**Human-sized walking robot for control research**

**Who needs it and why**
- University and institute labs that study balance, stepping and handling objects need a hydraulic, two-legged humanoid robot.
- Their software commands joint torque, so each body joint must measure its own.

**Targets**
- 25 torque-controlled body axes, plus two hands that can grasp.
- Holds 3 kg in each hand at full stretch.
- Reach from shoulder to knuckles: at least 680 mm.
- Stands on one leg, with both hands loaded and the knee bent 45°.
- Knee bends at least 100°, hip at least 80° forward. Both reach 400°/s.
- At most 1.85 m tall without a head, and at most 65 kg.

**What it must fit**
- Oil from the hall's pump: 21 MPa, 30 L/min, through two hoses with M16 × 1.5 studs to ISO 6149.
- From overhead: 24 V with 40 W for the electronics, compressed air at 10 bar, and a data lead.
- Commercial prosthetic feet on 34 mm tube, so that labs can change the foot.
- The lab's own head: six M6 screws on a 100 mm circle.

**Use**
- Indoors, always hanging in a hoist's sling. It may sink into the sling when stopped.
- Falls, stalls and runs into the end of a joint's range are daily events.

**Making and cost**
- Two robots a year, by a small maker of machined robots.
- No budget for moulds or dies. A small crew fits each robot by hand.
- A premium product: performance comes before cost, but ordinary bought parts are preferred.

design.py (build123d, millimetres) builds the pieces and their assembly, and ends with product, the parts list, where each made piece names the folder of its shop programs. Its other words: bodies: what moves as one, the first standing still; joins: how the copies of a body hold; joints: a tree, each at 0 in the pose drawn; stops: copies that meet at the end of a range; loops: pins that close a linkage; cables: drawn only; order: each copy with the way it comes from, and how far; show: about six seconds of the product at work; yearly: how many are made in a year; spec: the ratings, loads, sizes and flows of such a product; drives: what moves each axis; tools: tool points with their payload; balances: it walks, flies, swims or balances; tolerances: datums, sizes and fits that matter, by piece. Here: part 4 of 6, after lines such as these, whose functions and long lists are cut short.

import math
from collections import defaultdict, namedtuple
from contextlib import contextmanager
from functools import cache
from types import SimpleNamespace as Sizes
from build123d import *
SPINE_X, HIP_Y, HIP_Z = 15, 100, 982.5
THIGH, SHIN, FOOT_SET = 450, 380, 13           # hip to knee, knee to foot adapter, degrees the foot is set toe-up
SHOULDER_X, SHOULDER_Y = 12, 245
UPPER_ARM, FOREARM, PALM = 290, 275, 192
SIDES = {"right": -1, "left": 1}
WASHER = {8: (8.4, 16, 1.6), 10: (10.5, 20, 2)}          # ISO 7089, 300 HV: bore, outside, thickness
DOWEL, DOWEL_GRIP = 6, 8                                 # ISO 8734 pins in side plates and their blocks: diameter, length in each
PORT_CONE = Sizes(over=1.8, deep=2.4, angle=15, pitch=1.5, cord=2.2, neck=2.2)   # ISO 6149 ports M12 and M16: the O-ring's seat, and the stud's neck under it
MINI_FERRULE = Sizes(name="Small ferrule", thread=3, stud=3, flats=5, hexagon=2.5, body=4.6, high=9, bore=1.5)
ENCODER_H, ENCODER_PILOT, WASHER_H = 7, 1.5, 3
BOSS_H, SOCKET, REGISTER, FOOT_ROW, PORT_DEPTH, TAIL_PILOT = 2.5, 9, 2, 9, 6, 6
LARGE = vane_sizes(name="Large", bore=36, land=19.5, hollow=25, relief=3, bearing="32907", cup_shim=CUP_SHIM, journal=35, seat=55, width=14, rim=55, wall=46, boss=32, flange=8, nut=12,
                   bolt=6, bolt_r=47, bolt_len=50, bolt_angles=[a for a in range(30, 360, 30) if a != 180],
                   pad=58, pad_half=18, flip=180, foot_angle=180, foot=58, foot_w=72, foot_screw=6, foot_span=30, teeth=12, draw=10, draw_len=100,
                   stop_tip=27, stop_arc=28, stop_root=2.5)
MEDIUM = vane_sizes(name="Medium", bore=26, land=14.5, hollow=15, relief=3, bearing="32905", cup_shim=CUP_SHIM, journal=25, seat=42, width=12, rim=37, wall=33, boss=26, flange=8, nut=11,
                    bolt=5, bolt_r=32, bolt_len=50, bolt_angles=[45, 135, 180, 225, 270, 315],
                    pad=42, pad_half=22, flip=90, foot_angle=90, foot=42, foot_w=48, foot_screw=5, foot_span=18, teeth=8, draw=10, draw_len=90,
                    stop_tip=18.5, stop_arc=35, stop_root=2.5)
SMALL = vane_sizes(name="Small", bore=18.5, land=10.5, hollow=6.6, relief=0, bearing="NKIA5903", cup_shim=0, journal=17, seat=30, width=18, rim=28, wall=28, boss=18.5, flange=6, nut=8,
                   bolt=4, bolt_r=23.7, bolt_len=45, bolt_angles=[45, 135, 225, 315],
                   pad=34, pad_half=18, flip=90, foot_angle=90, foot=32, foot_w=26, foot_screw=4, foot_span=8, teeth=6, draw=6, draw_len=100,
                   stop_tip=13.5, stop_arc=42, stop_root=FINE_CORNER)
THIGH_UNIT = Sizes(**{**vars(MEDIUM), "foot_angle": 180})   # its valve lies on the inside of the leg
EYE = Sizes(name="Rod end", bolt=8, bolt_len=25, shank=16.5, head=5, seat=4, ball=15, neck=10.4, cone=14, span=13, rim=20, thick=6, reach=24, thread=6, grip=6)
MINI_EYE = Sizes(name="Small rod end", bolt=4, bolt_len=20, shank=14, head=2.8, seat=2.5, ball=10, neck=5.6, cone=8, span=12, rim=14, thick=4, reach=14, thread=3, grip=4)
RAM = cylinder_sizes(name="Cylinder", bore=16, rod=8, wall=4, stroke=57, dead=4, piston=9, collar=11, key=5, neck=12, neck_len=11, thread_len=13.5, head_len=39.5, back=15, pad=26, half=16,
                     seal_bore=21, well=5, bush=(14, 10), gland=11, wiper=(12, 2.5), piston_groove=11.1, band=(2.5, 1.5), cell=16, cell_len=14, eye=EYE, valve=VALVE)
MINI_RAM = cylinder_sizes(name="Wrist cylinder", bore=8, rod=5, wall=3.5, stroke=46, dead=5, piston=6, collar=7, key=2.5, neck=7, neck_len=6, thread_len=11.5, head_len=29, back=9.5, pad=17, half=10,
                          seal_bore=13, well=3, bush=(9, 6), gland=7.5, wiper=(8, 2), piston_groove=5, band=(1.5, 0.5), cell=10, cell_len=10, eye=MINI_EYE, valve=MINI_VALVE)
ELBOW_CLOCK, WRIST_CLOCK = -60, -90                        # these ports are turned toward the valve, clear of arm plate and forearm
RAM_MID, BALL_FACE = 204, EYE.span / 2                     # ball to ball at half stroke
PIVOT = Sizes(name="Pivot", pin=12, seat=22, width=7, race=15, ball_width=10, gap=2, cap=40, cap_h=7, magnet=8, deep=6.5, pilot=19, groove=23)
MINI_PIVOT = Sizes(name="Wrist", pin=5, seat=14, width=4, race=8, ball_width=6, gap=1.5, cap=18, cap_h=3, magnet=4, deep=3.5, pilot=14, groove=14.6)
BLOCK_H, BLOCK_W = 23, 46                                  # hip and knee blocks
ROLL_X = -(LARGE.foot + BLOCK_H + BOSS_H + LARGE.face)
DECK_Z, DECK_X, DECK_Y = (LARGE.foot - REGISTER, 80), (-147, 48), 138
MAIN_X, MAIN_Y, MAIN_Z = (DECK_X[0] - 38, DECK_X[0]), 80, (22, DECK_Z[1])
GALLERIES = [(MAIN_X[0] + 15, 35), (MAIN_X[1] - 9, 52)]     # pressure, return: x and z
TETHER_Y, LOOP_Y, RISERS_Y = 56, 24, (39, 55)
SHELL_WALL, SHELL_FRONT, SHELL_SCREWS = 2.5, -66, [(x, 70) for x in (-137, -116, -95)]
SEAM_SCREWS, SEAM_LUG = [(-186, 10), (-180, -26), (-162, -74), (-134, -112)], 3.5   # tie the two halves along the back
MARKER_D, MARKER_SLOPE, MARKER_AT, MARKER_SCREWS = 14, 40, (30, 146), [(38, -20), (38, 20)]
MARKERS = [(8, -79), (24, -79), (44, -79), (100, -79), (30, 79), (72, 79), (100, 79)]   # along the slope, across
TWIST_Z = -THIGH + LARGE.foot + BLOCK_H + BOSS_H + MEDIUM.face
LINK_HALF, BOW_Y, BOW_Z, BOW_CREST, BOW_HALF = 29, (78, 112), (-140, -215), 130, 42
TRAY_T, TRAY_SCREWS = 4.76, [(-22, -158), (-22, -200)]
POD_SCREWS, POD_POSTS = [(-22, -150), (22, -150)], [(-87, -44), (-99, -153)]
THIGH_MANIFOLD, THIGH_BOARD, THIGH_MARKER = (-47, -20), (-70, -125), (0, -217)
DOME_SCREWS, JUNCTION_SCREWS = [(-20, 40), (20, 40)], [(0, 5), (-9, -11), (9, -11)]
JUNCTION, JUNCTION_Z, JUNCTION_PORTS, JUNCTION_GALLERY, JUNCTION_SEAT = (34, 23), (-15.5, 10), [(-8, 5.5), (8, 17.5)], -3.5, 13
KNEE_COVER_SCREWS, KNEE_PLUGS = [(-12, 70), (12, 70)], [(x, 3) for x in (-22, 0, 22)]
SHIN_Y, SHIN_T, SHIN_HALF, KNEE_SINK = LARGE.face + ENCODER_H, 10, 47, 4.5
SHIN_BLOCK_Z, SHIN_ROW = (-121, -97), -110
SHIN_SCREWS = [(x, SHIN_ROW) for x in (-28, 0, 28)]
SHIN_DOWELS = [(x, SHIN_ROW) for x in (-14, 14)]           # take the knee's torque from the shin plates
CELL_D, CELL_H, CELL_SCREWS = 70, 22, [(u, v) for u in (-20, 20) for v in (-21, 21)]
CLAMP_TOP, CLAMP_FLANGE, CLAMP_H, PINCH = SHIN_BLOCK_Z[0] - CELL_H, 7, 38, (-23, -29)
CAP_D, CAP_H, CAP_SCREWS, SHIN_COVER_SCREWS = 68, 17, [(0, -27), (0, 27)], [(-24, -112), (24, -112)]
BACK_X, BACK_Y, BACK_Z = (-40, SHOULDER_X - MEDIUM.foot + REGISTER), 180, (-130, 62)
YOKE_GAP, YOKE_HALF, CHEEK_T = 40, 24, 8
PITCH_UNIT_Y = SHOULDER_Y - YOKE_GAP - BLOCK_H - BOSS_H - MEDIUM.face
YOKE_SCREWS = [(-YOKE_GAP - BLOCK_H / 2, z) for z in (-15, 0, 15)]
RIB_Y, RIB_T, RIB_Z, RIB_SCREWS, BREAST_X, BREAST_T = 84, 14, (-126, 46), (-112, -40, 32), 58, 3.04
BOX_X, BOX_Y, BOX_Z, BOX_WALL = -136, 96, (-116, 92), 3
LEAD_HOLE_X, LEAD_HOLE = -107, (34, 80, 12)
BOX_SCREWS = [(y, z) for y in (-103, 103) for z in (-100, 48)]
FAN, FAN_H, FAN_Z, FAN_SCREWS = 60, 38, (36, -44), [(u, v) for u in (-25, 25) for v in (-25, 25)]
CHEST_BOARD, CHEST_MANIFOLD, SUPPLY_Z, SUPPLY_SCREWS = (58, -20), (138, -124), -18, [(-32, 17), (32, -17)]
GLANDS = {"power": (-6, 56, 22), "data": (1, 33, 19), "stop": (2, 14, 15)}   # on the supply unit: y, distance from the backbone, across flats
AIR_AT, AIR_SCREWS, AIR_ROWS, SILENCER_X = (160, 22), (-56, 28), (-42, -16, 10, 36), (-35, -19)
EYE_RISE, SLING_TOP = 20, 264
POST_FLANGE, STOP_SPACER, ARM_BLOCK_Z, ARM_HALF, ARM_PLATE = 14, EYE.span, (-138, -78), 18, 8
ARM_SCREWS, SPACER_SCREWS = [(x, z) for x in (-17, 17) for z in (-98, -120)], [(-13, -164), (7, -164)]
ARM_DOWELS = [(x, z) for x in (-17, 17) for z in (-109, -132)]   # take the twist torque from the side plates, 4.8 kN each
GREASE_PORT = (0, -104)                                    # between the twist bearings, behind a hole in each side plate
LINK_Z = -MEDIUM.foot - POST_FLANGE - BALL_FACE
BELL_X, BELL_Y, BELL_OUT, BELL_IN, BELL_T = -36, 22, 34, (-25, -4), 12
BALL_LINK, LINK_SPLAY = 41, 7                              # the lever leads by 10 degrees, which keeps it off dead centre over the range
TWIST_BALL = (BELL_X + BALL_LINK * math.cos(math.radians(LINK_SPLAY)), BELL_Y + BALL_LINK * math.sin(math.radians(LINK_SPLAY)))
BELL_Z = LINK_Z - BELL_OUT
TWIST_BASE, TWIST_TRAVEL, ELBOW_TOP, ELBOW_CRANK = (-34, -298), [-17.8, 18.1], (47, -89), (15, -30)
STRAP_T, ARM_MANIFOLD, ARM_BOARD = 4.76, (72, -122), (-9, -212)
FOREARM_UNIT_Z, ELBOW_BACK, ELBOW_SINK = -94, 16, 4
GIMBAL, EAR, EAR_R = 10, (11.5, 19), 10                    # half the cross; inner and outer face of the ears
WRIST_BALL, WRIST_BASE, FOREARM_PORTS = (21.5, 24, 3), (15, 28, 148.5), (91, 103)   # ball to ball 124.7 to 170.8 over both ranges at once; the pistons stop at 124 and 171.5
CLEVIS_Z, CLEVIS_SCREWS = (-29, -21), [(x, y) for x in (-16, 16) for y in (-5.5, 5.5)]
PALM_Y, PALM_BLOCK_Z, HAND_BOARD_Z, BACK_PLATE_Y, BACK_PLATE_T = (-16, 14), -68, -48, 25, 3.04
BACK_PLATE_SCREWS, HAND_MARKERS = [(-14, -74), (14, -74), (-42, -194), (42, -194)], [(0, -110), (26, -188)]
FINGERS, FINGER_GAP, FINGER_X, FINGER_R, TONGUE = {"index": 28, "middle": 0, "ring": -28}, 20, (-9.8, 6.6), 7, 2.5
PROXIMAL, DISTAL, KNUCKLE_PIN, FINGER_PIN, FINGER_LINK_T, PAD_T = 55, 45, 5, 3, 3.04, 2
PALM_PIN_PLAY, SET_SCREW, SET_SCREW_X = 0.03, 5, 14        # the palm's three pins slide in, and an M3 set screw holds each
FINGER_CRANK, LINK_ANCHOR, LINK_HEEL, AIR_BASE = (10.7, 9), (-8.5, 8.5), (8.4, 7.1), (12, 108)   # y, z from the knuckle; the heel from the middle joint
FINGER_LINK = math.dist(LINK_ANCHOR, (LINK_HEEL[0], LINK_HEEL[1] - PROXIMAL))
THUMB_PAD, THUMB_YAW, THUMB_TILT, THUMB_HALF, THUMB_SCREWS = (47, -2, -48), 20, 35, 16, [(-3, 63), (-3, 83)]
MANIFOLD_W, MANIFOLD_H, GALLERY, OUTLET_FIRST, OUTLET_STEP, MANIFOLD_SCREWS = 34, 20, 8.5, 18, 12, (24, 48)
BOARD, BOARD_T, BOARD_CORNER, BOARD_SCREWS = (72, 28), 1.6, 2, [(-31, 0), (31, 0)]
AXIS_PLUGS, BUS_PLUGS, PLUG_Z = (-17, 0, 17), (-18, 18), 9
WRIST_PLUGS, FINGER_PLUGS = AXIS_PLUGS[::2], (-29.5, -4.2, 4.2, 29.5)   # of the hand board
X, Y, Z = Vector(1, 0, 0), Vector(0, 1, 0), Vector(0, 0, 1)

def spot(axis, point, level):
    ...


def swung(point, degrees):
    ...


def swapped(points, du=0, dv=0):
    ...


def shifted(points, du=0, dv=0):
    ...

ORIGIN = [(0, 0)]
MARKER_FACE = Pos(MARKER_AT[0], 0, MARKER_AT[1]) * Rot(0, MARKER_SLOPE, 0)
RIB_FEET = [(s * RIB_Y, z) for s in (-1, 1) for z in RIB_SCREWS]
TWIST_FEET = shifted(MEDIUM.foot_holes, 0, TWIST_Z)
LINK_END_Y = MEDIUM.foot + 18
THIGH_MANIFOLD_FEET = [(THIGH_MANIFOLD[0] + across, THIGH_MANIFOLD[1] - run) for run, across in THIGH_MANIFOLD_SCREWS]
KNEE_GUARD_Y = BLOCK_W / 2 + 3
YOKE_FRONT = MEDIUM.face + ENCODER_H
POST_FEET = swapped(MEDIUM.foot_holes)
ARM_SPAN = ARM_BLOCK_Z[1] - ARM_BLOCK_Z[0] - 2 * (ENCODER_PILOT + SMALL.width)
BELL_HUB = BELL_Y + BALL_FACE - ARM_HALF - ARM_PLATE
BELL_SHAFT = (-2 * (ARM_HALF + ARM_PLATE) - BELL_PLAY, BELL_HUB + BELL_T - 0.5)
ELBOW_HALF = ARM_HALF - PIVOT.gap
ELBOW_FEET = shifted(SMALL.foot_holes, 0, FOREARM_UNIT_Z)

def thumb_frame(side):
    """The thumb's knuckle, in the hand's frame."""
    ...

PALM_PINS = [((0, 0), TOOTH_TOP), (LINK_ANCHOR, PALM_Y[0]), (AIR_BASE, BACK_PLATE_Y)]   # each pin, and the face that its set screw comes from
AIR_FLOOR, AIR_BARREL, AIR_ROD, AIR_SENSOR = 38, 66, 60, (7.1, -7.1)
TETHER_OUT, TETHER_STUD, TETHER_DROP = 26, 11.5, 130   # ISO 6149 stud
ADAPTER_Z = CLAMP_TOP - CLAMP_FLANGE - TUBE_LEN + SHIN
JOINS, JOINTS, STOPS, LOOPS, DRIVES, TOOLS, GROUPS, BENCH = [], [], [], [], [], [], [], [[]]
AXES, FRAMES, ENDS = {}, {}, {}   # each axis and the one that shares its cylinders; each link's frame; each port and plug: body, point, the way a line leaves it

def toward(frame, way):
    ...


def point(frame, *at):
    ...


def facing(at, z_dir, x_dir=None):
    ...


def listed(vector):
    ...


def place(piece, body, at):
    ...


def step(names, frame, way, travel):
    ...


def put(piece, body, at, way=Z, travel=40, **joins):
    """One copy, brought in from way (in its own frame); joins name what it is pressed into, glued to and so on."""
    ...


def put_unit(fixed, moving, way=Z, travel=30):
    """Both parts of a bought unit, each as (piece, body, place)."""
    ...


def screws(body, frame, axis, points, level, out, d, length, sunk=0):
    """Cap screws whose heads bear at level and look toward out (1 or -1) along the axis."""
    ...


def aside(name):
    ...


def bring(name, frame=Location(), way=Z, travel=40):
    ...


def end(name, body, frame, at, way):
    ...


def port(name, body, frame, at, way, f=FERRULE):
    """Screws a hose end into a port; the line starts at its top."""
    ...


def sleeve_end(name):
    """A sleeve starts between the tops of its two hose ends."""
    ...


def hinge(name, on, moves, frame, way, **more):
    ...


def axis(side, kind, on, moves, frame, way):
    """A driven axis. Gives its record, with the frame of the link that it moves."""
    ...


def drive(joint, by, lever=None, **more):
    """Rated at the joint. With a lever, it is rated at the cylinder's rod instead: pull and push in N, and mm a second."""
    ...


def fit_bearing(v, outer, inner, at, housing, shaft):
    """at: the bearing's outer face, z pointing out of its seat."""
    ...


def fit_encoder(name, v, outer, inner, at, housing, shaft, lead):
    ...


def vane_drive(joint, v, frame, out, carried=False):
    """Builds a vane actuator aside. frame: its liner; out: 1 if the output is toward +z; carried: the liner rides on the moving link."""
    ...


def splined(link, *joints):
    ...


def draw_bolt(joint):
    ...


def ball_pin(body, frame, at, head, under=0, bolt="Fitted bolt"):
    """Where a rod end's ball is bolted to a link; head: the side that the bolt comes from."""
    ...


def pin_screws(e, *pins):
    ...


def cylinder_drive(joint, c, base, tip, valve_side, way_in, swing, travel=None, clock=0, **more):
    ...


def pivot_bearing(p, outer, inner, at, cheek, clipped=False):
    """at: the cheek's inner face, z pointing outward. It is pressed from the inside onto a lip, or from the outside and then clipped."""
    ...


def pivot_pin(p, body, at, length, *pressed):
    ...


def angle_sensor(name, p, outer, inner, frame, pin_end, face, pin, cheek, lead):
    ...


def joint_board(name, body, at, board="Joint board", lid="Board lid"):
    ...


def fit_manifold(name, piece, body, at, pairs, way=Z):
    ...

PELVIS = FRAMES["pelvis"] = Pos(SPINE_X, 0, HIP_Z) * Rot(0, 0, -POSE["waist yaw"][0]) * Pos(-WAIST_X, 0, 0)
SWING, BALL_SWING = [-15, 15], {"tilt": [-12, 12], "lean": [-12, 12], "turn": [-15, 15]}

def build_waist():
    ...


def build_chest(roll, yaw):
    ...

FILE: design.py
def dress_chest():
    chest, rear = FRAMES["chest"], BACK_X[0]
    put("Breast plate", "chest", chest * facing((BREAST_X, 0, 0), X, Y))
    screws("chest", chest, "X", RIB_FEET, BREAST_X + BREAST_T, 1, 4, 12)
    put("Supply unit", "chest", chest * facing((rear, 0, SUPPLY_Z), -X, Z))
    screws("chest", chest, "X", swapped(SUPPLY_SCREWS, 0, SUPPLY_Z), rear - 3, -1, 4, 12)
    for name, (y, out, _) in GLANDS.items():
        end(f"supply {name}", "chest", chest, (rear - out, y, SUPPLY_Z - 42), -Z)
    for side, s in SIDES.items():
        joint_board(f"{side} chest board", "chest", chest * facing((rear, s * CHEST_BOARD[0], CHEST_BOARD[1]), -X, Z * s))
        at = chest * facing((rear, s * CHEST_MANIFOLD[0], CHEST_MANIFOLD[1]), -X, Z)
        fit_manifold(f"{side} chest manifold", "Manifold", "chest", at, 4)
        screws("chest", at, "Z", [(x, 0) for x in MANIFOLD_SCREWS], MANIFOLD_H, 1, 4, 30)
        at = chest * Pos(rear, s * AIR_AT[0], AIR_AT[1])
        put("Air valve bank", "chest", at, -X)
        screws("chest", at, "X", [(0, z) for z in AIR_SCREWS], -4, -1, 4, 12)
        step([place("Silencer", "chest", at * Pos(x, s * 12, AIR_ROWS[-1] + 18)) for x in SILENCER_X], at, Z, 10)
        for k, name in enumerate(("arm bus", "leg bus", "fan", "air")):
            end(f"{side} supply {name}", "chest", chest, (rear - 28 - 10 * k, s * 22, SUPPLY_Z), Y * s)
        end(f"{side} air plug", "chest", at, (-27, -s * 12, AIR_ROWS[-1] + 18), Z)
        end(f"{side} air inlet", "chest", at, (-27, -s * 18, AIR_ROWS[0] + 18), Y * -s)
        end(f"{side} air link", "chest", at, (-27, -s * 18, AIR_ROWS[2] + 18), Y * -s)
        end(f"{side} air outlets", "chest", at, (-34, s * 18, AIR_ROWS[1]), Vector(-1, s * 4, 0).normalized())
        for k, z in enumerate(AIR_ROWS, 1):
            for port, t in (("feed", -s), ("work", s)):
                end(f"{side} air valve {k} {port}", "chest", at, (-54, t * 4, z + 1), -X)
                end(f"{side} air rail {k} {port}", "chest", at, (-40, t * 16, z + 16), -X)
    with aside("back box"):
        put("Back box", "chest", chest)
        put("Grommet", "chest", chest * Pos(LEAD_HOLE_X, 0, BOX_Z[0]), -Z, 10)
        for (side, s), z in zip(SIDES.items(), FAN_Z):
            put("Fan", "chest", chest * facing((BOX_X, 0, z), -X, Y))
            screws("chest", chest, "X", shifted(FAN_SCREWS, 0, z), BOX_X + BOX_WALL, 1, 4, 16)
            for t in (-1, 1):   # the nuts go in from the side, between the fan's flanges
                nuts = [place("Lock nut M4", "chest", chest * facing((BOX_X - 6, y, z + up), -X)) for y, up in FAN_SCREWS if y * t > 0]
                BENCH[-1].append({"put": nuts, "path": [listed(toward(chest, way)) for way in (X * -10, Y * t * 20)]})
            end(f"{side} fan", "chest", chest, (BOX_X - 2, s * 8, z), X)
    bring("back box", chest, -X, 100)
    screws("chest", chest, "X", BOX_SCREWS, rear - 4, -1, 4, 12)
    for s in (-1, 1):
        put("Lifting eye", "chest", chest * Pos(0, s * RIB_Y, RIB_Z[1]))
    put("Carabiner", "carabiner", chest * Pos(0, 0, SLING_TOP + 1))
    JOINTS.append({"name": "carabiner", "type": "ball", "on": "chest", "moves": "carabiner", "at": listed(point(chest, 0, 0, SLING_TOP + 1)), "axis": [0, 0, 1], "slack": True})
    BENCH[-1].append({"put": [place("Sling", "chest", chest)], "in_place": "tied"})


def build_shin(side, knee):
    body, shin = knee.moves, knee.frame
    with aside(body):
        put("Shin force sensor", body, shin * Pos(0, 0, CLAMP_TOP))
        block = put("Shin block", body, shin)
        screws(body, shin, "Z", CELL_SCREWS, SHIN_BLOCK_Z[1] - 12, 1, 5, 20)
        clamp = put("Tube clamp", body, shin * Pos(0, 0, CLAMP_TOP), -Z)
        screws(body, shin, "Z", CELL_SCREWS, CLAMP_TOP - CLAMP_FLANGE, -1, 5, 16)
        tube = put("Shin tube", body, shin * Pos(0, 0, CLAMP_TOP - CLAMP_FLANGE), -Z)
        screws(body, shin, "Y", shifted([PINCH], 0, CLAMP_TOP), -10, -1, 6, 20)
        JOINS.append([clamp, tube, "clamp"])
    end(f"{side} shin force", body, shin, (0, 0, SHIN_BLOCK_Z[0]), Z)
    return block, tube


def finish_shin(side, knee, tube):
    body, shin = knee.moves, knee.frame
    ankle = shin * Pos(0, 0, ADAPTER_Z - SHIN)
    shoe = shin * Pos(0, 0, -SHIN) * Rot(0, -FOOT_SET, 0)
    # Sole, upper and lace are one bought shoe, which is pulled over the foot and laced
    with aside(f"{side} foot"):
        put("Shoe sole", body, shoe)
        put("Prosthetic foot", body, ankle)
        upper, lace = place("Shoe upper", body, shoe), place("Shoe lace", body, shoe)
        BENCH[-1].extend([{"put": [upper], "in_place": "tied"}, {"put": [lace], "in_place": "threaded"}])
    put("Shin cover", body, shin, -Z, 300)
    screws(body, shin, "X", SHIN_COVER_SCREWS, -43, -1, 3, 8)
    put("Foot adapter", body, ankle, -Z, clamp=tube)
    bring(f"{side} foot", shin, -Z)


def dress_thigh_end(side, s, unit):
    thigh, block = f"{side} thigh", unit * Pos(0, LINK_END_Y, 0)
    put("Twist cover", thigh, unit, Z, 30)
    screws(thigh, unit, "Y", DOME_SCREWS, MEDIUM.foot - REGISTER - 3, -1, 3, 8, 70)
    with aside(f"{side} hose block"):
        put("Hose block", thigh, block)
        for line, (x, y) in zip("PT", JUNCTION_PORTS):
            put("Port plug", thigh, block * facing((s * JUNCTION[0] / 2, y, JUNCTION_GALLERY), X * s))
            port(f"{side} hose block in {line}", thigh, block, (x, y, JUNCTION_Z[1]), Z)
            port(f"{side} hose block out {line}", thigh, block, (-s * JUNCTION[0] / 2, y, JUNCTION_GALLERY), X * -s)
    bring(f"{side} hose block", block, Y)
    screws(thigh, block, "Y", JUNCTION_SCREWS, JUNCTION_SEAT, 1, 3, 20, JUNCTION[1] - JUNCTION_SEAT)


def build_leg(side, s):
    hip, thigh, stem, shin = (f"{side} {link}" for link in ("hip", "thigh", "knee housing", "shin"))
    centre, outward = PELVIS * Pos(0, s * HIP_Y, 0), Rot(0, 0, 90 - 90 * s)
    roll = axis(side, "hip roll", "pelvis", hip, centre, X * s)
    pitch = axis(side, "hip pitch", hip, thigh, roll.frame, -Y)
    twist = axis(side, "thigh twist", thigh, stem, pitch.frame * Pos(0, 0, -THIGH), Z * s)
    knee = axis(side, "knee", stem, shin, twist.frame, Y)
    vane_drive(roll, LARGE, centre * facing(X * ROLL_X, X * s, -Z), s)
    vane_drive(pitch, LARGE, roll.frame * facing((0, 0, 0), -Y, X), -s)
    vane_drive(twist, THIGH_UNIT, pitch.frame * facing(Z * TWIST_Z, Z * s, Y * -s), -s)
    vane_drive(knee, LARGE, twist.frame * facing((0, 0, 0), -Y, -Z), s)
    block, tube = build_shin(side, knee)
    for joint, driver, piece, at in ((pitch, roll, "Hip block", roll.frame * facing(X * -LARGE.foot, -X, Z)), (knee, twist, "Knee block", twist.frame * Pos(0, 0, LARGE.foot))):
        with aside(joint.on):
            bring(f"{joint.name} drive")
            splined(put(piece, joint.on, at), driver)
            screws(joint.on, at, "Z", LARGE.foot_holes, BLOCK_H - 7, 1, 6, 25)
            for t in (-1, 1) * (joint is knee):
                step([place("Knee block plug", stem, at * facing(spot("Y", p, t * BLOCK_W / 2), Y * t)) for p in KNEE_PLUGS], at, Y * t, 6)
    leg, (inner, outer) = pitch.frame, BOW_Y
    with aside(f"{side} leg"):
        splined(put("Thigh link", thigh, leg * outward), pitch)
        put("Thigh tray", thigh, leg * facing(Y * (s * (inner - TRAY_T / 2) + TRAY_T / 2), -Y, X), Z * s)
        screws(thigh, leg, "Y", TRAY_SCREWS, s * (inner - TRAY_T), -s, 4, 12)
        bring(f"{twist.name} drive", leg, Y * -s)
        screws(thigh, leg * outward, "Y", TWIST_FEET, LINK_END_Y - 6, 1, 5, 20)
        bring(stem, leg, -Z)
        draw_bolt(twist)
        dress_thigh_end(side, s, leg * outward * Pos(0, 0, TWIST_Z))
        put("Knee guard", stem, twist.frame, X, 90)
        for t in (-1, 1):
            screws(stem, twist.frame, "Y", KNEE_COVER_SCREWS, t * KNEE_GUARD_Y, t, 3, 8)
        bring(hip, leg, Y * -s)
        draw_bolt(pitch)
        near, far = (knee.frame * facing(Y * t * SHIN_Y, Y * t, X * -t) for t in (-s, s))
        near_plate = put("Inner shin plate", shin, near)
        splined(near_plate, knee)
        bring(shin, knee.frame, -Z)
        far_plate = put("Outer shin plate", shin, far, Z, 20)
        for at, plate in ((near, near_plate), (far, far_plate)):
            screws(shin, at, "Z", SHIN_SCREWS, SHIN_T - 6, 1, 6, 12)
            dowels = [place(f"Dowel {DOWEL}x16", shin, at * Pos(*p, -DOWEL_GRIP)) for p in SHIN_DOWELS]
            step(dowels, at, Z, 20)
            JOINS.extend([dowel, other, "press"] for dowel in dowels for other in (block, plate))
        washer = WASHER[LARGE.draw][2]   # 34 kN are half of the nut's proof load, and 155 MPa under the washers
        put("Washer M10", shin, far * Pos(0, 0, SHIN_T - KNEE_SINK))
        screws(shin, far, "Z", ORIGIN, SHIN_T - KNEE_SINK + washer, 1, LARGE.draw, 110)
        put("Washer M10", shin, near * Pos(0, 0, SHIN_T))
        put("Nut M10", shin, near * Pos(0, 0, SHIN_T + washer))
        for at in (near, far):
            put("Knee cap", shin, at * Pos(0, 0, SHIN_T))
            screws(shin, at, "Z", CAP_SCREWS, SHIN_T + 6, 1, 3, 12)
        finish_shin(side, knee, tube)
        at = leg * facing(spot("Y", THIGH_MANIFOLD, s * (inner + MANIFOLD_H)), Y * -s, -Z)
        fit_manifold(f"{side} thigh manifold", "Thigh manifold", thigh, at, 3, -Z)
        screws(thigh, leg, "Y", THIGH_MANIFOLD_FEET, s * (inner + MANIFOLD_H), s, 4, 25)
        joint_board(f"{side} thigh board", thigh, leg * facing(spot("Y", THIGH_BOARD, s * inner), Y * s, X * s))
        put(f"{side.capitalize()} thigh cover", thigh, leg, Y * s)
        screws(thigh, leg, "Y", POD_SCREWS, s * (outer + 3), s, 4, 12)
        screws(thigh, leg, "Y", POD_POSTS, s * (inner + 5), s, 4, 10)
        put("Marker", thigh, leg * facing(spot("Y", THIGH_MARKER, s * BOW_CREST), Y * s))
    bring(f"{roll.name} drive", PELVIS, -Z)
    screws("pelvis", PELVIS, "Z", swapped(LARGE.foot_holes, ROLL_X, s * HIP_Y), DECK_Z[1] - 6, 1, 6, 25, 6)
    bring(f"{side} leg", PELVIS, X, 12)
    draw_bolt(roll)


def build_digit(side, name, kind, knuckle):
    """One finger with its link and air cylinder, built aside. Gives its name."""
    hand, digit = f"{side} hand", f"{side} {name}".strip()
    joint = axis(digit, kind, hand, f"{digit} {kind} proximal", knuckle, -X)
    digit, proximal = joint.name, joint.moves
    distal, link, barrel, rod = (f"{digit} {part}" for part in ("distal", "link", "barrel", "rod"))
    middle, crank = swung((0, -PROXIMAL), -joint.angle), swung(FINGER_CRANK, -joint.angle)
    reach, lever = math.dist(middle, LINK_ANCHOR), math.hypot(*LINK_HEEL)
    bearing = math.atan2(LINK_ANCHOR[1] - middle[1], LINK_ANCHOR[0] - middle[0]) - math.acos((reach ** 2 + lever ** 2 - FINGER_LINK ** 2) / (2 * reach * lever))
    tip = knuckle * Pos(0, *middle) * Rot(math.degrees(bearing - math.atan2(*LINK_HEEL[::-1])), 0, 0)
    beside, across = FINGER_X[1] + 0.2, toward(knuckle, X)
    anchor, heel = point(knuckle, beside, *LINK_ANCHOR), point(tip, beside, *LINK_HEEL)
    base, pin = point(knuckle, 0, *AIR_BASE), point(knuckle, 0, *crank)
    tube = FRAMES[barrel] = facing(base, pin - base, across)
    with aside(digit):
        put("Finger proximal phalanx", proximal, joint.frame)
        phalanx = put("Finger distal phalanx", distal, tip, -Z)
        put("Dowel 3x16", distal, tip * facing(X * (FINGER_X[0] + 0.2), X), Z, 20, press=phalanx)
        put("Finger pad", distal, tip * facing((sum(FINGER_X) / 2, -FINGER_R, 19 - DISTAL), -Y, X), Z, 8, glue=phalanx)
        put("Finger link", link, facing(anchor, across, heel - anchor))
        put("Heel pin", distal, facing(heel + across * (FINGER_LINK_T + 0.1), across), press=phalanx)
        parts = put_unit(("Air cylinder", barrel, tube), ("Air cylinder rod", rod, facing(pin, pin - base, across)), -Z)
        put("Dowel 3x10", rod, facing(pin - across * 5, across), -Z, 16, press=parts[1])
    hinge(f"{digit} tip", proximal, distal, tip, -X, range=[-90, 90])
    hinge(f"{digit} link", hand, link, Pos(anchor) * Rot(*knuckle.orientation), -X, range=[-90, 90])
    hinge(f"{digit} swing", hand, barrel, tube, X, range=SWING)
    piston = (pin - base).length - AIR_ROD
    JOINTS.append({"name": f"{digit} stroke", "type": "slide", "on": barrel, "moves": rod, "at": listed(base), "axis": listed(toward(tube, Z)),
                   "range": [round(AIR_FLOOR - piston, 2), round(AIR_BARREL - 8 - piston, 2)]})
    LOOPS.extend({"between": pair, "at": listed(at), "axis": listed(across)} for pair, at in (([link, distal], heel), ([rod, proximal], pin)))
    drive(joint, parts)
    end(f"{digit} air", barrel, tube, (0, -8.8, AIR_FLOOR + 5), -Y)
    end(f"{digit} position", barrel, tube, (*AIR_SENSOR, AIR_FLOOR - 2), -Z)
    return digit


def build_hand(side, s, wrist):
    hand, knuckles = f"{side} hand", wrist * Pos(0, 0, -PALM)
    fingers = [build_digit(side, name, "finger", knuckles * Pos(s * x, 0, 0)) for name, x in FINGERS.items()]
    root = wrist * thumb_frame(s)
    thumb = build_digit(side, "", "thumb", root)

    def pins(frame, length, **joins):
        for at, _ in PALM_PINS:
            put(f"Dowel {KNUCKLE_PIN}x{length}", hand, frame * facing((-length / 2, *at), X), Z, length + 4, **joins)

    with aside(f"{side} thumb base"):
        base = put("Thumb base", hand, root)
        bring(thumb, root, -Z, 130)
        pins(root, 2 * THUMB_HALF, press=base)
    with aside(hand):
        palm = put("Palm", hand, wrist)
        for finger in fingers:
            bring(finger, wrist, -Z, 130)
        pins(knuckles, 90)
        for at, face in PALM_PINS:
            put("Set screw M3x5", hand, knuckles * facing((SET_SCREW_X, *at), Y * face) * Pos(0, 0, KNUCKLE_PIN / 2 + SET_SCREW), Z, 14)
        bring(f"{side} thumb base", root, X * -s)
        screws(hand, root, "X", THUMB_SCREWS, -s * THUMB_HALF, -s, 4, 40)
        put("Hand plate", hand, wrist * facing(Y * BACK_PLATE_Y, Y, -X))
        screws(hand, wrist, "Y", BACK_PLATE_SCREWS, BACK_PLATE_Y + BACK_PLATE_T, 1, 3, 8)
        step([place("Marker", hand, wrist * facing((-x, BACK_PLATE_Y + BACK_PLATE_T, z), Y)) for x, z in HAND_MARKERS], wrist, Y, 10)
        clevis = put("Wrist clevis", hand, wrist)
        screws(hand, wrist, "Z", CLEVIS_SCREWS, CLEVIS_Z[1] - 4, 1, 4, 12)
        board = wrist * facing((0, PALM_Y[1], HAND_BOARD_Z), Y, -X)
        joint_board(f"{side} hand board", hand, board, "Hand board", "Hand board lid")
    for x, digit in zip(FINGER_PLUGS, (thumb, *fingers)):
        end(f"{digit} plug", hand, board, (s * x, BOARD[1] / 2 - 2, PLUG_Z), Y)
    TOOLS.append({"on": palm, "at": listed(point(wrist, 0, PALM_Y[0], 22 - PALM)), "payload_kg": 3})
    return clevis


def build_forearm(side, s, twist):
    forearm, gimbal, hand, wrist, p = twist.moves, f"{side} wrist cross", f"{side} hand", twist.frame, MINI_PIVOT
    pitch = axis(side, "wrist pitch", forearm, gimbal, wrist, -X)
    yaw = axis(side, "wrist yaw", gimbal, hand, pitch.frame, Y * -s)
    clevis = build_hand(side, s, wrist)
    with aside(forearm):
        spine = put("Forearm", forearm, wrist)
        splined(spine, twist)
        for line, z in zip("PT", FOREARM_PORTS):
            port(f"{side} forearm inlet {line}", forearm, wrist, (0, -EAR_R, z), -Y)
            for joint, t in ((pitch, 1), (yaw, -1)):
                port(f"{joint.name} feed {line}", forearm, wrist, (t * (WRIST_BASE[0] - MINI_EYE.span / 2), 0, z), X * t, MINI_FERRULE)
        cross = put("Wrist cross", gimbal, wrist, -Z)
        rings = [pivot_bearing(p, forearm, gimbal, wrist * facing(X * t * EAR[0], X * t), spine, True) for t in (-1, 1)]
        pin = pivot_pin(p, gimbal, wrist * facing(X * -16, X), 32, cross, *rings)
        angle_sensor(pitch.name, p, forearm, gimbal, wrist * facing((0, 0, 0), X * s), 16, EAR[1], pin, spine, toward(wrist, -Y))
        bring(hand, wrist, -Z)
        hand_rings = [pivot_bearing(p, hand, gimbal, wrist * facing(Y * t * EAR[0], Y * t), clevis, True) for t in (-1, 1)]
        pivot_pin(p, gimbal, wrist * facing(Y * -2.6, -Y), 14, cross, hand_rings[0])
        pin = pivot_pin(p, gimbal, wrist * facing(Y * 3, Y), 22, cross, hand_rings[1])
        angle_sensor(yaw.name, p, hand, gimbal, wrist * facing((0, 0, 0), Y), 25, WRIST_BALL[1] + 4, pin, clevis, toward(wrist, -Z))
        for joint, other, t in ((pitch, yaw, 1), (yaw, pitch, -1)):
            cylinder_drive(joint, MINI_RAM, ball_pin(forearm, wrist, (t * WRIST_BASE[0], *WRIST_BASE[1:]), X * t),
                           ball_pin(hand, wrist, (t * WRIST_BALL[0], *WRIST_BALL[1:]), X * t), toward(wrist, X * t), toward(wrist, X * t), BALL_SWING,
                           clock=WRIST_CLOCK, **{"with": other.name})
    sleeve_end(f"{side} forearm inlet")


def build_upper_arm(side, s, twist, elbow):
    """Block, side plates, elbow link and both cylinders, on the shoulder's post."""
    shoulder, upper, arm, bell, link = twist.on, twist.moves, twist.frame, f"{side} bell crank", f"{side} ball link"
    wide, hub = ARM_HALF + ARM_PLATE, arm * Pos(0, 0, -UPPER_ARM)
    top, low = arm * Pos(0, 0, ARM_BLOCK_Z[1] - ENCODER_PILOT), arm * facing(Z * (ARM_BLOCK_Z[0] + ENCODER_PILOT), -Z)
    post = put("Arm post", shoulder, arm, -Z)
    screws(shoulder, arm, "Z", POST_FEET, 6 - MEDIUM.foot - POST_FLANGE, -1, 5, 16)
    stop, lever = (ball_pin(shoulder, arm, (TWIST_BALL[0], t * TWIST_BALL[1], LINK_Z), -Z) for t in (-s, s))
    put("Stop spacer", shoulder, facing(stop.at - stop.head * BALL_FACE, stop.head))
    crank = ball_pin(bell, arm, (BELL_X, s * BELL_Y, LINK_Z), Y * -s)
    step([place("Ball link", link, arm * Pos(BELL_X, s * BELL_Y, LINK_Z) * Rot(0, 0, s * LINK_SPLAY)),
          *(place("Ball link ball", b.body, facing(b.at, b.head)) for b in (lever, crank))], arm, -Z, 20)
    bolts = pin_screws(EYE, stop, lever)
    with aside(f"{side} arm block"):
        block = put("Arm block", upper, arm)
        STOPS.extend({"joint": twist.name, "at": angle, "between": [block, bolt]} for angle, bolt in zip((twist.duty.low, twist.duty.high), bolts))
        fit_bearing(SMALL, upper, shoulder, top, block, post)
        put("Bearing spacer", shoulder, top * Pos(0, 0, -SMALL.width - ARM_SPAN), -Z, 50)
        fit_bearing(SMALL, upper, shoulder, low, block, post)
    bring(f"{side} arm block", arm, -Z, 70)
    fit_encoder(twist.name, SMALL, upper, shoulder, low, block, post, toward(arm, -X))
    put("Small shaft washer", shoulder, low * Pos(0, 0, ENCODER_H))
    screws(shoulder, low, "Z", ORIGIN, ENCODER_H + WASHER_H, 1, SMALL.draw, 16)
    with aside(f"{side} elbow fork"):
        strap = put("Elbow link", elbow.moves, elbow.frame)
        pin = pivot_pin(PIVOT, elbow.moves, hub * facing(Y * -25, Y), 50, strap)
        plates = {}
        for t in (-s, s):
            name = f"{side} {'outer' if t == s else 'inner'} arm plate"
            with aside(name):
                plate = plates[t] = put("Arm plate" if t > 0 else "Facing arm plate", upper, arm * facing(Y * (t * (ARM_HALF + ARM_PLATE / 2) + ARM_PLATE / 2), -Y, X))
                put("Crank bush", upper, arm * facing((BELL_X, t * ARM_HALF, BELL_Z), Y * t), Z, 12, press=plate)
                JOINS.append([pivot_bearing(PIVOT, upper, elbow.moves, hub * facing(Y * t * ARM_HALF, Y * t), plate), pin, "press"])
            bring(name, arm, Y * t)
            if t != s:
                put("Arm spacer", upper, arm, Y * s)
                screws(upper, arm, "Y", SPACER_SCREWS, t * wide, t, 4, 16)
        put("Manifold strap", upper, arm * facing(Y * (s * (wide + STRAP_T / 2) + STRAP_T / 2), -Y, X), Z * -s)
        screws(upper, arm, "Y", SPACER_SCREWS, s * (wide + STRAP_T), s, 4, 20)
        angle_sensor(elbow.name, PIVOT, upper, elbow.moves, hub * facing((0, 0, 0), Y * s), 25, wide, pin, plate, toward(arm, X))
    bring(f"{side} elbow fork", arm, -Z, 70)
    for t, plate in plates.items():
        dowels = [place(f"Dowel {DOWEL}x16", upper, arm * facing(spot("Y", at, t * wide), Y * -t)) for at in ARM_DOWELS]
        step(dowels, arm, Y * t, 20)
        JOINS.extend([dowel, other, "press"] for dowel in dowels for other in (block, plate))
        screws(upper, arm, "Y", ARM_SCREWS, t * wide, t, 4, 16)
        put("Grease port screw", upper, arm * facing(spot("Y", GREASE_PORT, t * ARM_HALF), Y * t), Z, 16)
    pivot = arm * facing((BELL_X, s * wide, BELL_Z), Y * s)
    with aside(bell):
        shaft = put("Crank shaft", bell, pivot)
        put("Bell crank" if s < 0 else "Left bell crank", bell, arm * facing((BELL_X, s * (wide + BELL_HUB + BELL_T / 2), BELL_Z), -Y, X), Z * -s, 20, press=shaft)
    bring(bell, pivot, Z, 60)
    for at in (pivot * Pos(0, 0, BELL_HUB + BELL_T), pivot * facing(Z * BELL_SHAFT[0], -Z)):
        put("Small shaft washer", bell, at, Z, 10)
        screws(bell, at, "Z", ORIGIN, WASHER_H, 1, SMALL.draw, 12)
    pin_screws(EYE, crank)
    hinge(f"{twist.name} crank", upper, bell, pivot, Z, range=[-50, 50])
    JOINTS.append({"name": f"{twist.name} link", "type": "ball", "on": bell, "moves": link, "at": listed(crank.at), "axis": listed(crank.head),
                   "range": {"tilt": [-28, 28], "lean": [-28, 28], "turn": [-65, 65]}})
    LOOPS.append({"between": [link, shoulder], "at": listed(lever.at), "axis": listed(lever.head), "type": "ball"})
    back, ahead = toward(arm, -X), toward(arm, X)
    cylinder_drive(twist, RAM, ball_pin(upper, arm, spot("Y", TWIST_BASE, s * (wide + BALL_FACE)), Y * s, bolt="Through bolt"),
                   ball_pin(bell, arm, (BELL_X + BELL_IN[0], s * BELL_Y, BELL_Z + BELL_IN[1]), Y * -s), back, back, BALL_SWING,
                   TWIST_TRAVEL, lever=TWIST_BALL[1] * math.hypot(*BELL_IN) / BELL_OUT)
    inside = arm * facing(spot("Y", TWIST_BASE, s * ARM_HALF), Y * -s)
    put("Washer M8", upper, inside, Z, 13)
    put("Nut M8", upper, inside * Pos(0, 0, WASHER[EYE.bolt][2]), Z, 12)
    cylinder_drive(elbow, RAM, ball_pin(elbow.moves, elbow.frame, spot("Y", ELBOW_CRANK, 0), -Y, under=ELBOW_HALF - 6 - BALL_FACE),
                   ball_pin(upper, arm, spot("Y", ELBOW_TOP, 0), -Y), ahead, ahead, [-130, 10], clock=ELBOW_CLOCK)
    at = arm * facing(spot("Y", ARM_MANIFOLD, s * (wide + STRAP_T)), Y * s, -Z)
    fit_manifold(f"{side} arm manifold", "Manifold", upper, at, 4)
    screws(upper, at, "Z", [(x, 0) for x in MANIFOLD_SCREWS], MANIFOLD_H, 1, 4, 25)
    joint_board(f"{side} arm board", upper, arm * facing(spot("Y", ARM_BOARD, -s * wide), Y * -s, Z * s))


def build_arm(side, s):
    chest = FRAMES["chest"]
    yoke, shoulder, upper, strap, forearm = (f"{side} {link}" for link in ("shoulder yoke", "shoulder", "upper arm", "elbow link", "forearm"))
    pitch = axis(side, "shoulder pitch", "chest", yoke, chest * Pos(SHOULDER_X, s * SHOULDER_Y, 0), -Y)
    roll = axis(side, "shoulder roll", yoke, shoulder, pitch.frame, X * s)
    twist = axis(side, "arm twist", shoulder, upper, roll.frame, Z * s)
    elbow = axis(side, "elbow", upper, strap, twist.frame * Pos(0, 0, -UPPER_ARM), -Y)
    turning = axis(side, "forearm twist", strap, forearm, elbow.frame * Pos(0, 0, -FOREARM) * Rot(0, 0, 90 - 90 * s), Z * s)
    vane_drive(pitch, MEDIUM, chest * facing((SHOULDER_X, s * PITCH_UNIT_Y, 0), Y, -Z), s)
    vane_drive(roll, MEDIUM, roll.frame * facing((0, 0, 0), X * -s, Y * s), s, carried=True)
    vane_drive(turning, SMALL, elbow.frame * facing(Z * FOREARM_UNIT_Z, Z * s, Y * s), -s)
    build_forearm(side, s, turning)
    fork = pitch.frame * Rot(90 - 90 * s, 0, 0)
    with aside(f"{side} arm"):
        bring(f"{roll.name} drive")
        build_upper_arm(side, s, twist, elbow)
        with aside(f"{side} lower arm"):
            bring(forearm)
            bring(f"{turning.name} drive", elbow.frame)
            draw_bolt(turning)
        bring(f"{side} lower arm", elbow.frame, X)
        screws(strap, elbow.frame, "X", ELBOW_FEET, ELBOW_SINK - SMALL.foot - ELBOW_BACK, -1, 4, 20, ELBOW_SINK)
        put("Shoulder yoke", yoke, fork, -X, 80)
        put("Shoulder cheek", yoke, fork * Pos(YOKE_FRONT, 0, 0), X)
        screws(yoke, fork, "X", YOKE_SCREWS, YOKE_FRONT + CHEEK_T, 1, 5, 16)
        screws(yoke, fork, "X", ORIGIN, YOKE_FRONT + CHEEK_T, 1, MEDIUM.draw, 100)
        bring(f"{pitch.name} drive", fork, -Y)
        draw_bolt(pitch)
    bring(f"{side} arm", chest, X)
    screws("chest", chest, "X", swapped(MEDIUM.foot_holes, s * PITCH_UNIT_Y), BACK_X[0] + 5, -1, 5, 12)

def dress_pelvis():
    for side, s in SIDES.items():
        put(f"{side.capitalize()} tail shell", "pelvis", PELVIS, -X, 130)
        screws("pelvis", PELVIS, "Y", SHELL_SCREWS, s * (DECK_Y + 4), s, 4, 12, 4)
    screws("pelvis", PELVIS, "Y", SEAM_SCREWS, -SEAM_LUG, -1, 3, 12)
    step([place("Lock nut M3", "pelvis", PELVIS * facing(spot("Y", at, SEAM_LUG), Y, Z)) for at in SEAM_SCREWS], PELVIS, Y, 8)
    for s, line, (_, z) in zip(SIDES.values(), "PT", GALLERIES):
        fitting = PELVIS * Pos(MAIN_X[0] - TETHER_OUT, s * TETHER_Y, z)
        put("O-ring 13.3", "pelvis", fitting * facing(X * (TETHER_OUT + PORT_CONE.cord / 2), -X), Z, 8)
        put("Tether fitting", "pelvis", fitting, -X)
        end(f"tether {line}", "pelvis", fitting, (0, 0, -TETHER_DROP), -Z)
    put("Marker bracket", "pelvis", PELVIS, X)
    screws("pelvis", PELVIS, "Z", MARKER_SCREWS, DECK_Z[1] + 5, 1, 4, 12)
    step([place("Pelvis marker", "pelvis", PELVIS * MARKER_FACE * Pos(*at)) for at in MARKERS], MARKER_FACE, Z, 10)


def hold_others(name, partner):
    own = (f"{name} ", f"{partner} ")
    others = [entry for entry in JOINTS if entry["name"] != name and not entry["name"].startswith(own) and not entry.get("slack")]
    held = {entry["name"] + way: 0 for entry in others for way in ((".tilt", ".lean", ".turn") if entry["type"] == "ball" else ("",))}
    for entry in JOINTS:
        if entry["name"] in (name, f"{name} stroke"):
            entry["after"] = held


build_chest(*build_waist())
for limb in SIDES.items():
    build_leg(*limb)
    build_arm(*limb)
dress_pelvis()
dress_chest()
for driven in AXES.items():
    hold_others(*driven)


# ================================================================ hoses and cables
TETHER, SLEEVE, RISER, AIR_SLEEVE = (19, "#1c1815 rubber"), (22, "#1d1c1b fabric"), (20, "#262724 fabric"), (18, "#1d1c1b fabric")
FEED, FOREARM_FEED = (14, "#1d1c1b fabric"), (11, "#2c302c fabric")
HOSE, THIN_HOSE, TRANSFER = (5, "black rubber"), (3, "black rubber"), (3, "stainless steel")
POWER, DATA, BUS, LEAD = (12, "#3a3b3e fabric"), (9, "black rubber"), (3.5, "black rubber"), (2, "black rubber")
AIR_MAIN, AIR_FEED, AIR_WORK = (5, "#3f8fc0 plastic"), (2.5, "#3fae7c plastic"), (2.5, "#3b3fa8 plastic")
CABLES = []
# Between its last point on one link and its first on the next, each line on the robot hangs free, and is longer than these points ever lie apart in the joints' ranges


def line(kind, start, stop, **over):
    """From one port or plug to another, over points in the frames of the links that it is tied to."""
    (first, a, leaving), (last, b, entering) = ENDS[start], ENDS[stop]
    ties = [(link, point(FRAMES[link], at)) for key, points in over.items() for link in [key.replace("_", " ")] for at in points]
    path = [a, *(at for _, at in ties), b]
    ways = [((q - p) / (q - p).length ** 2 + (r - q) / (r - q).length ** 2).normalized() for p, q, r in zip(path, path[1:], path[2:])]
    through = [(first, a, leaving), *((*tie, way) for tie, way in zip(ties, ways)), (last, b, -entering)]
    CABLES.append({"d": kind[0], "finish": kind[1], "through": [[link, listed(at), listed(way)] for link, at, way in through]})


HALL = Pos(SPINE_X, 0, HIP_Z)   # where the lines to pump, hoist and controller leave
end("pump P", "pelvis", HALL, (-495, -120, -935), Vector(3, 0, 1).normalized())
end("pump T", "pelvis", HALL, (-495, -60, -950), Vector(4, 0, 1).normalized())
end("hoist power", "pelvis", HALL, (-225, 0, 845), -Z)
end("hoist air", "pelvis", HALL, (-216, -6, 845), -Z)
end("controller", "pelvis", HALL, (-435, -20, -590), Vector(1, 0, 1).normalized())
end("stop button", "pelvis", HALL, (-430, -70, -625), Vector(3, 0, 2).normalized())
for side, s in SIDES.items():
    link, mouth = f"{side} elbow link", Vector(-30, s * 48, -158)
    end(f"{side} air sleeve", link, FRAMES[link], mouth, Vector(3, 0, 1).normalized())
    for k in range(4):
        y, z = swung((4, 0), 90 * k)
        end(f"{side} air sleeve {k + 1}", link, FRAMES[link], mouth + (0, s * y, z), Vector(-3, 0, -1).normalized())

# Tether and overhead lines
line(TETHER, "tether P", "pump P", pelvis=[(-215, -75, -216), (-320, -137, -723), (-333, -140, -749)])
line(TETHER, "tether T", "pump T", pelvis=[(-210, 44, -163), (-295, -52, -750), (-347, -76, -848)])
line(POWER, "hoist power", "supply power",
     chest=[(-221, -3, 267), (-214, -2, 212), (-203, 0, 138), (-195, 2, 72), (-184, 1, 16), (-189, 0, -59), (-190, 1, -107), (-140, -8, -148), (-97, -13, -106)])
line(DATA, "supply data", "controller", chest=[(-99, 5, -108), (-183, 19, -198), (-198, 20, -234)])
line(BUS, "supply stop", "stop button", chest=[(-76, 9, -85), (-164, 27, -220), (-192, 12, -305)],
     pelvis=[(-216, -35, 68), (-235, -41, -9), (-266, -106, -267), (-379, -133, -569)])
line(AIR_MAIN, "hoist air", "right air inlet", chest=[(-195, -9, 120), (-181, -10, -16), (-166, -22, -122), (-134, -79, -143), (-98, -110, -73)])

# Sleeved pressure and return lines to chest, arms, forearms and thighs; the shoulders' loops take their slack in smooth, wider bows
line(RISER, "right riser", "left chest manifold inlet", chest=[(85, -48, -294), (117, -7, -306), (102, 97, -313)])
line(RISER, "left riser", "right chest manifold inlet", pelvis=[(-67, 120, 214), (-1, 124, 202)], chest=[(50, -156, -301)])
line(SLEEVE, "right chest manifold 4", "right arm manifold inlet", chest=[(-136, -123, -84), (-166, -101, -269), (-162, -144, -298)],
     right_upper_arm=[(-29, -102, 7), (20, -87, -2)])
line(AIR_SLEEVE, "right air outlets", "right air sleeve", right_elbow_link=[(-6, -131, -16), (17, -102, -40), (31, -67, -87)])
line(FOREARM_FEED, "right arm manifold 4", "right forearm inlet", right_upper_arm=[(-98, -116, -217)], right_forearm=[(-53, 3, 195), (-57, -32, 189), (-31, -79, 141)])
line(FEED, "right leg feed P", "right thigh manifold inlet P", pelvis=[(-261, -52, 63), (-268, -74, 93)], right_thigh=[(-37, -92, 49)])
line(FEED, "right leg feed T", "right thigh manifold inlet T", pelvis=[(-259, -42, 76), (-272, -66, 109)], right_thigh=[(-49, -103, 66), (-57, -91, 21)])
line(SLEEVE, "left chest manifold 4", "left arm manifold inlet", chest=[(-150, 115, -89), (-171, 92, -272), (-166, 137, -302)],
     left_upper_arm=[(-33, 102, 18), (17, 90, 7)])
line(AIR_SLEEVE, "left air outlets", "left air sleeve", left_elbow_link=[(-6, 131, -16), (17, 102, -40), (31, 67, -87)])
line(FOREARM_FEED, "left arm manifold 4", "left forearm inlet", left_upper_arm=[(-79, 124, -208)], left_forearm=[(33, 9, 204), (41, -21, 205), (29, -92, 150)])
line(FEED, "left leg feed P", "left thigh manifold inlet P", pelvis=[(-270, 33, 54), (-288, 55, 78)], left_thigh=[(-61, 108, 64)])
line(FEED, "left leg feed T", "left thigh manifold inlet T", pelvis=[(-256, 42, 76), (-268, 68, 99)], left_thigh=[(-40, 98, 51)])

# Valve hoses, and the tubes from the cylinders' valves to their bases
line(TRANSFER, "waist pitch B", "waist pitch base", waist_pitch_barrel=[(10, 26, 86)])
line(TRANSFER, "waist roll B", "waist roll base", waist_roll_barrel=[(10, 26, 85)])
line(TRANSFER, "waist yaw B", "waist yaw base", waist_yaw_barrel=[(10, 26, 86)])
line(TRANSFER, "right arm twist B", "right arm twist base", right_arm_twist_barrel=[(5, 25, 70)])
line(TRANSFER, "right elbow B", "right elbow base", right_elbow_barrel=[(17, 17, 85)])
line(TRANSFER, "right wrist pitch B", "right wrist pitch base", right_wrist_pitch_barrel=[(10, 7, 50)])
line(TRANSFER, "right wrist yaw B", "right wrist yaw base", right_wrist_yaw_barrel=[(13, 13, 77)])
line(TRANSFER, "left arm twist B", "left arm twist base", left_arm_twist_barrel=[(10, 25, 86)])
line(TRANSFER, "left elbow B", "left elbow base", left_elbow_barrel=[(9, 13, 66)])
line(TRANSFER, "left wrist pitch B", "left wrist pitch base", left_wrist_pitch_barrel=[(8, 10, 60)])
line(TRANSFER, "left wrist yaw B", "left wrist yaw base", left_wrist_yaw_barrel=[(13, 13, 77)])
line(HOSE, "main manifold P", "waist pitch P", waist_pitch_barrel=[(18, -6, 39)])
line(HOSE, "main manifold T", "waist pitch T", pelvis=[(-98, 46, -25)])
line(HOSE, "right chest manifold 1 P", "waist yaw P", waist_yaw_barrel=[(160, -24, 71)])
line(HOSE, "right chest manifold 1 T", "waist yaw T", waist_yaw_barrel=[(87, 7, 75), (67, -8, 56)])
line(HOSE, "left chest manifold 1 P", "waist roll P", chest=[(-103, 102, -115)], waist_roll_barrel=[(-3, 22, 51)])
line(HOSE, "left chest manifold 1 T", "waist roll T", waist_roll_barrel=[(-4, 27, 44), (11, 17, 47)])
line(HOSE, "right chest manifold 2 P", "right shoulder pitch P", chest=[(-99, -202, -105), (18, -205, -96), (81, -181, -70)])
line(HOSE, "right chest manifold 2 T", "right shoulder pitch T", chest=[(-104, -103, -64), (-57, -101, -50), (-27, -102, -75), (63, -102, -106)])
line(HOSE, "right chest manifold 3 P", "right shoulder roll P", right_shoulder_yoke=[(-66, 0, 85), (-33, 23, 94)])
line(HOSE, "right chest manifold 3 T", "right shoulder roll T", chest=[(-135, -176, -91)], right_shoulder=[(-13, 17, 79)])
line(HOSE, "right arm manifold 1 P", "right arm twist P", right_arm_twist_barrel=[(15, 15, 36)])
line(HOSE, "right arm manifold 1 T", "right arm twist T", right_arm_twist_barrel=[(-17, 41, 72), (13, 8, 61)])
line(HOSE, "right arm manifold 3 P", "right elbow P", right_upper_arm=[(30, -133, -196)])
line(HOSE, "right arm manifold 3 T", "right elbow T", right_elbow_barrel=[(77, -83, 91)])
line(HOSE, "right arm manifold 2 P", "right forearm twist P", right_upper_arm=[(4, -87, -187), (35, -30, -235)])
line(HOSE, "right arm manifold 2 T", "right forearm twist T", right_elbow_link=[(57, -58, -2)])
line(THIN_HOSE, "right wrist pitch feed P", "right wrist pitch P", right_forearm=[(66, -9, 135)])
line(THIN_HOSE, "right wrist pitch feed T", "right wrist pitch T", right_wrist_pitch_barrel=[(23, 1, 36)])
line(THIN_HOSE, "right wrist yaw feed P", "right wrist yaw P", right_forearm=[(-60, -2, 132)])
line(THIN_HOSE, "right wrist yaw feed T", "right wrist yaw T", right_wrist_yaw_barrel=[(16, -15, 66)])
line(HOSE, "right thigh manifold 1 P", "right hip pitch P", right_hip=[(14, 64, -90)])
line(HOSE, "right thigh manifold 1 T", "right hip pitch T", right_hip=[(38, 73, -84)])
line(HOSE, "right thigh manifold 2 P", "right thigh twist P", right_thigh=[(-18, -46, -137), (-7, -56, -167), (-30, -40, -212)])
line(HOSE, "right thigh manifold 2 T", "right thigh twist T", right_thigh=[(-27, -29, -136), (-32, -47, -195), (-71, 22, -319)])
line(HOSE, "right thigh manifold 3 P", "right hose block in P", right_thigh=[(-30, -44, -141), (-20, -55, -179)])
line(HOSE, "right thigh manifold 3 T", "right hose block in T", right_thigh=[(-31, -24, -134), (-15, -37, -194), (-27, -47, -219)])
line(HOSE, "right hose block out P", "right knee P", right_thigh=[(-61, -31, -382)])
line(HOSE, "right hose block out T", "right knee T", right_knee_housing=[(-55, -5, -51)])
line(HOSE, "right hip tap P", "right hip roll P", pelvis=[(-128, -27, -38)])
line(HOSE, "right hip tap T", "right hip roll T", pelvis=[(-132, -29, -32)])
line(HOSE, "left chest manifold 2 P", "left shoulder pitch P", chest=[(-103, 110, -46), (-44, 103, -58), (-23, 112, -87), (84, 119, -71)])
line(HOSE, "left chest manifold 2 T", "left shoulder pitch T", chest=[(-105, 189, -91), (58, 212, -121)])
line(HOSE, "left chest manifold 3 P", "left shoulder roll P", chest=[(-101, 146, -83)], left_shoulder_yoke=[(-25, -39, 91), (-6, -36, 91)])
line(HOSE, "left chest manifold 3 T", "left shoulder roll T", left_shoulder_yoke=[(-57, 37, 31), (-58, -16, 82)])
line(HOSE, "left arm manifold 1 P", "left arm twist P", left_upper_arm=[(-43, 113, -251)])
line(HOSE, "left arm manifold 1 T", "left arm twist T", left_upper_arm=[(13, 85, -175), (-1, 13, -191)], left_arm_twist_barrel=[(1, 21, 54)])
line(HOSE, "left arm manifold 3 P", "left elbow P", left_elbow_barrel=[(71, 82, 89)])
line(HOSE, "left arm manifold 3 T", "left elbow T", left_elbow_barrel=[(2, 64, 68)])
line(HOSE, "left arm manifold 2 P", "left forearm twist P", left_upper_arm=[(57, 76, -233), (49, 57, -249)])
line(HOSE, "left arm manifold 2 T", "left forearm twist T", left_upper_arm=[(33, 89, -223)])
line(THIN_HOSE, "left wrist pitch feed P", "left wrist pitch P", left_wrist_pitch_barrel=[(51, 35, 15)])
line(THIN_HOSE, "left wrist pitch feed T", "left wrist pitch T", left_wrist_pitch_barrel=[(23, 1, 36)])
line(THIN_HOSE, "left wrist yaw feed P", "left wrist yaw P", left_wrist_yaw_barrel=[(44, -27, 17)])
line(THIN_HOSE, "left wrist yaw feed T", "left wrist yaw T", left_wrist_yaw_barrel=[(16, -15, 66)])
line(HOSE, "left thigh manifold 1 P", "left hip pitch P", left_hip=[(37, -84, -78)])
line(HOSE, "left thigh manifold 1 T", "left hip pitch T", left_hip=[(0, -90, -69)])
line(HOSE, "left thigh manifold 2 P", "left thigh twist P", left_thigh=[(-22, 28, -197), (-59, 40, -270)])
line(HOSE, "left thigh manifold 2 T", "left thigh twist T", left_thigh=[(-22, 21, -95), (-13, 43, -133), (-26, 34, -234), (-71, 0, -289)])
line(HOSE, "left thigh manifold 3 P", "left hose block in P", left_thigh=[(-36, 29, -67), (-18, 62, -227)])
line(HOSE, "left thigh manifold 3 T", "left hose block in T", left_thigh=[(-40, 35, -94), (-20, 54, -150), (-4, 64, -258)])
line(HOSE, "left hose block out P", "left knee P", left_knee_housing=[(-75, 17, -22)])
line(HOSE, "left hose block out T", "left knee T", left_thigh=[(-60, 41, -387)])
line(HOSE, "left hip tap P", "left hip roll P", pelvis=[(-148, 23, -41)])
line(HOSE, "left hip tap T", "left hip roll T", pelvis=[(-131, 22, -39)])

# Air: loops at the valves, and tubes from the forearm sleeves to the fingers
line(AIR_MAIN, "right air link", "left air inlet", chest=[(-63, -75, 10), (-64, 69, 29)])
line(AIR_FEED, "right air rail 1 feed", "right air valve 1 feed", chest=[(-104, -101, -10)])
line(AIR_WORK, "right air valve 1 work", "right air rail 1 work", chest=[(-113, -197, 18)])
line(THIN_HOSE, "right air sleeve 1", "right index finger air", right_hand=[(-9, 41, -103)])
line(AIR_FEED, "right air rail 2 feed", "right air valve 2 feed", chest=[(-104, -101, 16)])
line(AIR_WORK, "right air valve 2 work", "right air rail 2 work", chest=[(-113, -197, 44)])
line(THIN_HOSE, "right air sleeve 2", "right middle finger air", right_middle_finger_barrel=[(6, -23, 43)])
line(AIR_FEED, "right air rail 3 feed", "right air valve 3 feed", chest=[(-104, -101, 42)])
line(AIR_WORK, "right air valve 3 work", "right air rail 3 work", chest=[(-113, -197, 70)])
line(THIN_HOSE, "right air sleeve 3", "right thumb air", right_elbow_link=[(-68, 3, -203)])
line(AIR_FEED, "right air rail 4 feed", "right air valve 4 feed", chest=[(-104, -101, 68)])
line(AIR_WORK, "right air valve 4 work", "right air rail 4 work", chest=[(-113, -197, 96)])
line(AIR_WORK, "right air sleeve 4", "right ring finger air", right_hand=[(52, 0, -67), (47, 17, -70)])
line(AIR_FEED, "left air rail 1 feed", "left air valve 1 feed", chest=[(-104, 101, -10)])
line(AIR_WORK, "left air valve 1 work", "left air rail 1 work", chest=[(-113, 197, 18)])
line(THIN_HOSE, "left air sleeve 1", "left index finger air", left_hand=[(9, 41, -103)])
line(AIR_FEED, "left air rail 2 feed", "left air valve 2 feed", chest=[(-104, 101, 16)])
line(AIR_WORK, "left air valve 2 work", "left air rail 2 work", chest=[(-113, 197, 44)])
line(THIN_HOSE, "left air sleeve 2", "left middle finger air", left_elbow_link=[(-41, 65, -185)])
line(AIR_FEED, "left air rail 3 feed", "left air valve 3 feed", chest=[(-104, 101, 42)])
line(AIR_WORK, "left air valve 3 work", "left air rail 3 work", chest=[(-113, 197, 70)])
line(THIN_HOSE, "left air sleeve 3", "left thumb air", left_elbow_link=[(-69, -2, -202)])
line(AIR_FEED, "left air rail 4 feed", "left air valve 4 feed", chest=[(-104, 101, 68)])
line(AIR_WORK, "left air valve 4 work", "left air rail 4 work", chest=[(-113, 197, 96)])
line(AIR_WORK, "left air sleeve 4", "left ring finger air", left_ring_finger_barrel=[(-2, -17, 42)])

# Bus: 24 V and CAN
line(BUS, "right supply leg bus", "pelvis board in", chest=[(-74, -136, -172)], pelvis=[(-27, -32, 32)])
line(BUS, "pelvis board out", "right thigh board in", pelvis=[(-98, 2, 18), (-85, -40, -2), (7, -27, -5)], right_thigh=[(14, -58, -110), (-29, -52, -89)])
line(BUS, "left supply leg bus", "inertial unit in", chest=[(-68, 58, -33)])
line(BUS, "inertial unit out", "left thigh board in", pelvis=[(77, 71, 87), (86, 70, 75)], left_thigh=[(-45, 5, -96)])
line(BUS, "right supply arm bus", "right chest board in", chest=[(-89, -43, -10), (-96, -24, 12), (-52, -23, 14)])
line(BUS, "right chest board out", "right arm board in", chest=[(-99, -35, -117)], right_shoulder=[(-33, -11, -32), (-14, 31, -48)])
line(BUS, "right arm board out", "right hand board in", right_hand=[(15, -21, 1), (55, 13, -33), (49, 21, -78)])
line(BUS, "right thigh board out", "right shin force", right_thigh=[(-78, -68, -86)], right_shin=[(-55, 48, -47)])
line(BUS, "right supply air", "right air plug", chest=[(-42, -86, 66), (-37, -92, 80)])
line(BUS, "right supply fan", "right fan", chest=[(-95, -39, 18)])
line(BUS, "left supply arm bus", "left chest board in", chest=[(-83, 88, -24), (-87, 27, -46)])
line(BUS, "left chest board out", "left arm board in", chest=[(-36, 51, 86)], left_upper_arm=[(60, -1, -54), (15, -37, -94)])
line(BUS, "left arm board out", "left hand board in", left_forearm=[(-4, -24, 110), (-15, -3, 85)], left_hand=[(62, 35, -63), (47, 25, -79)])
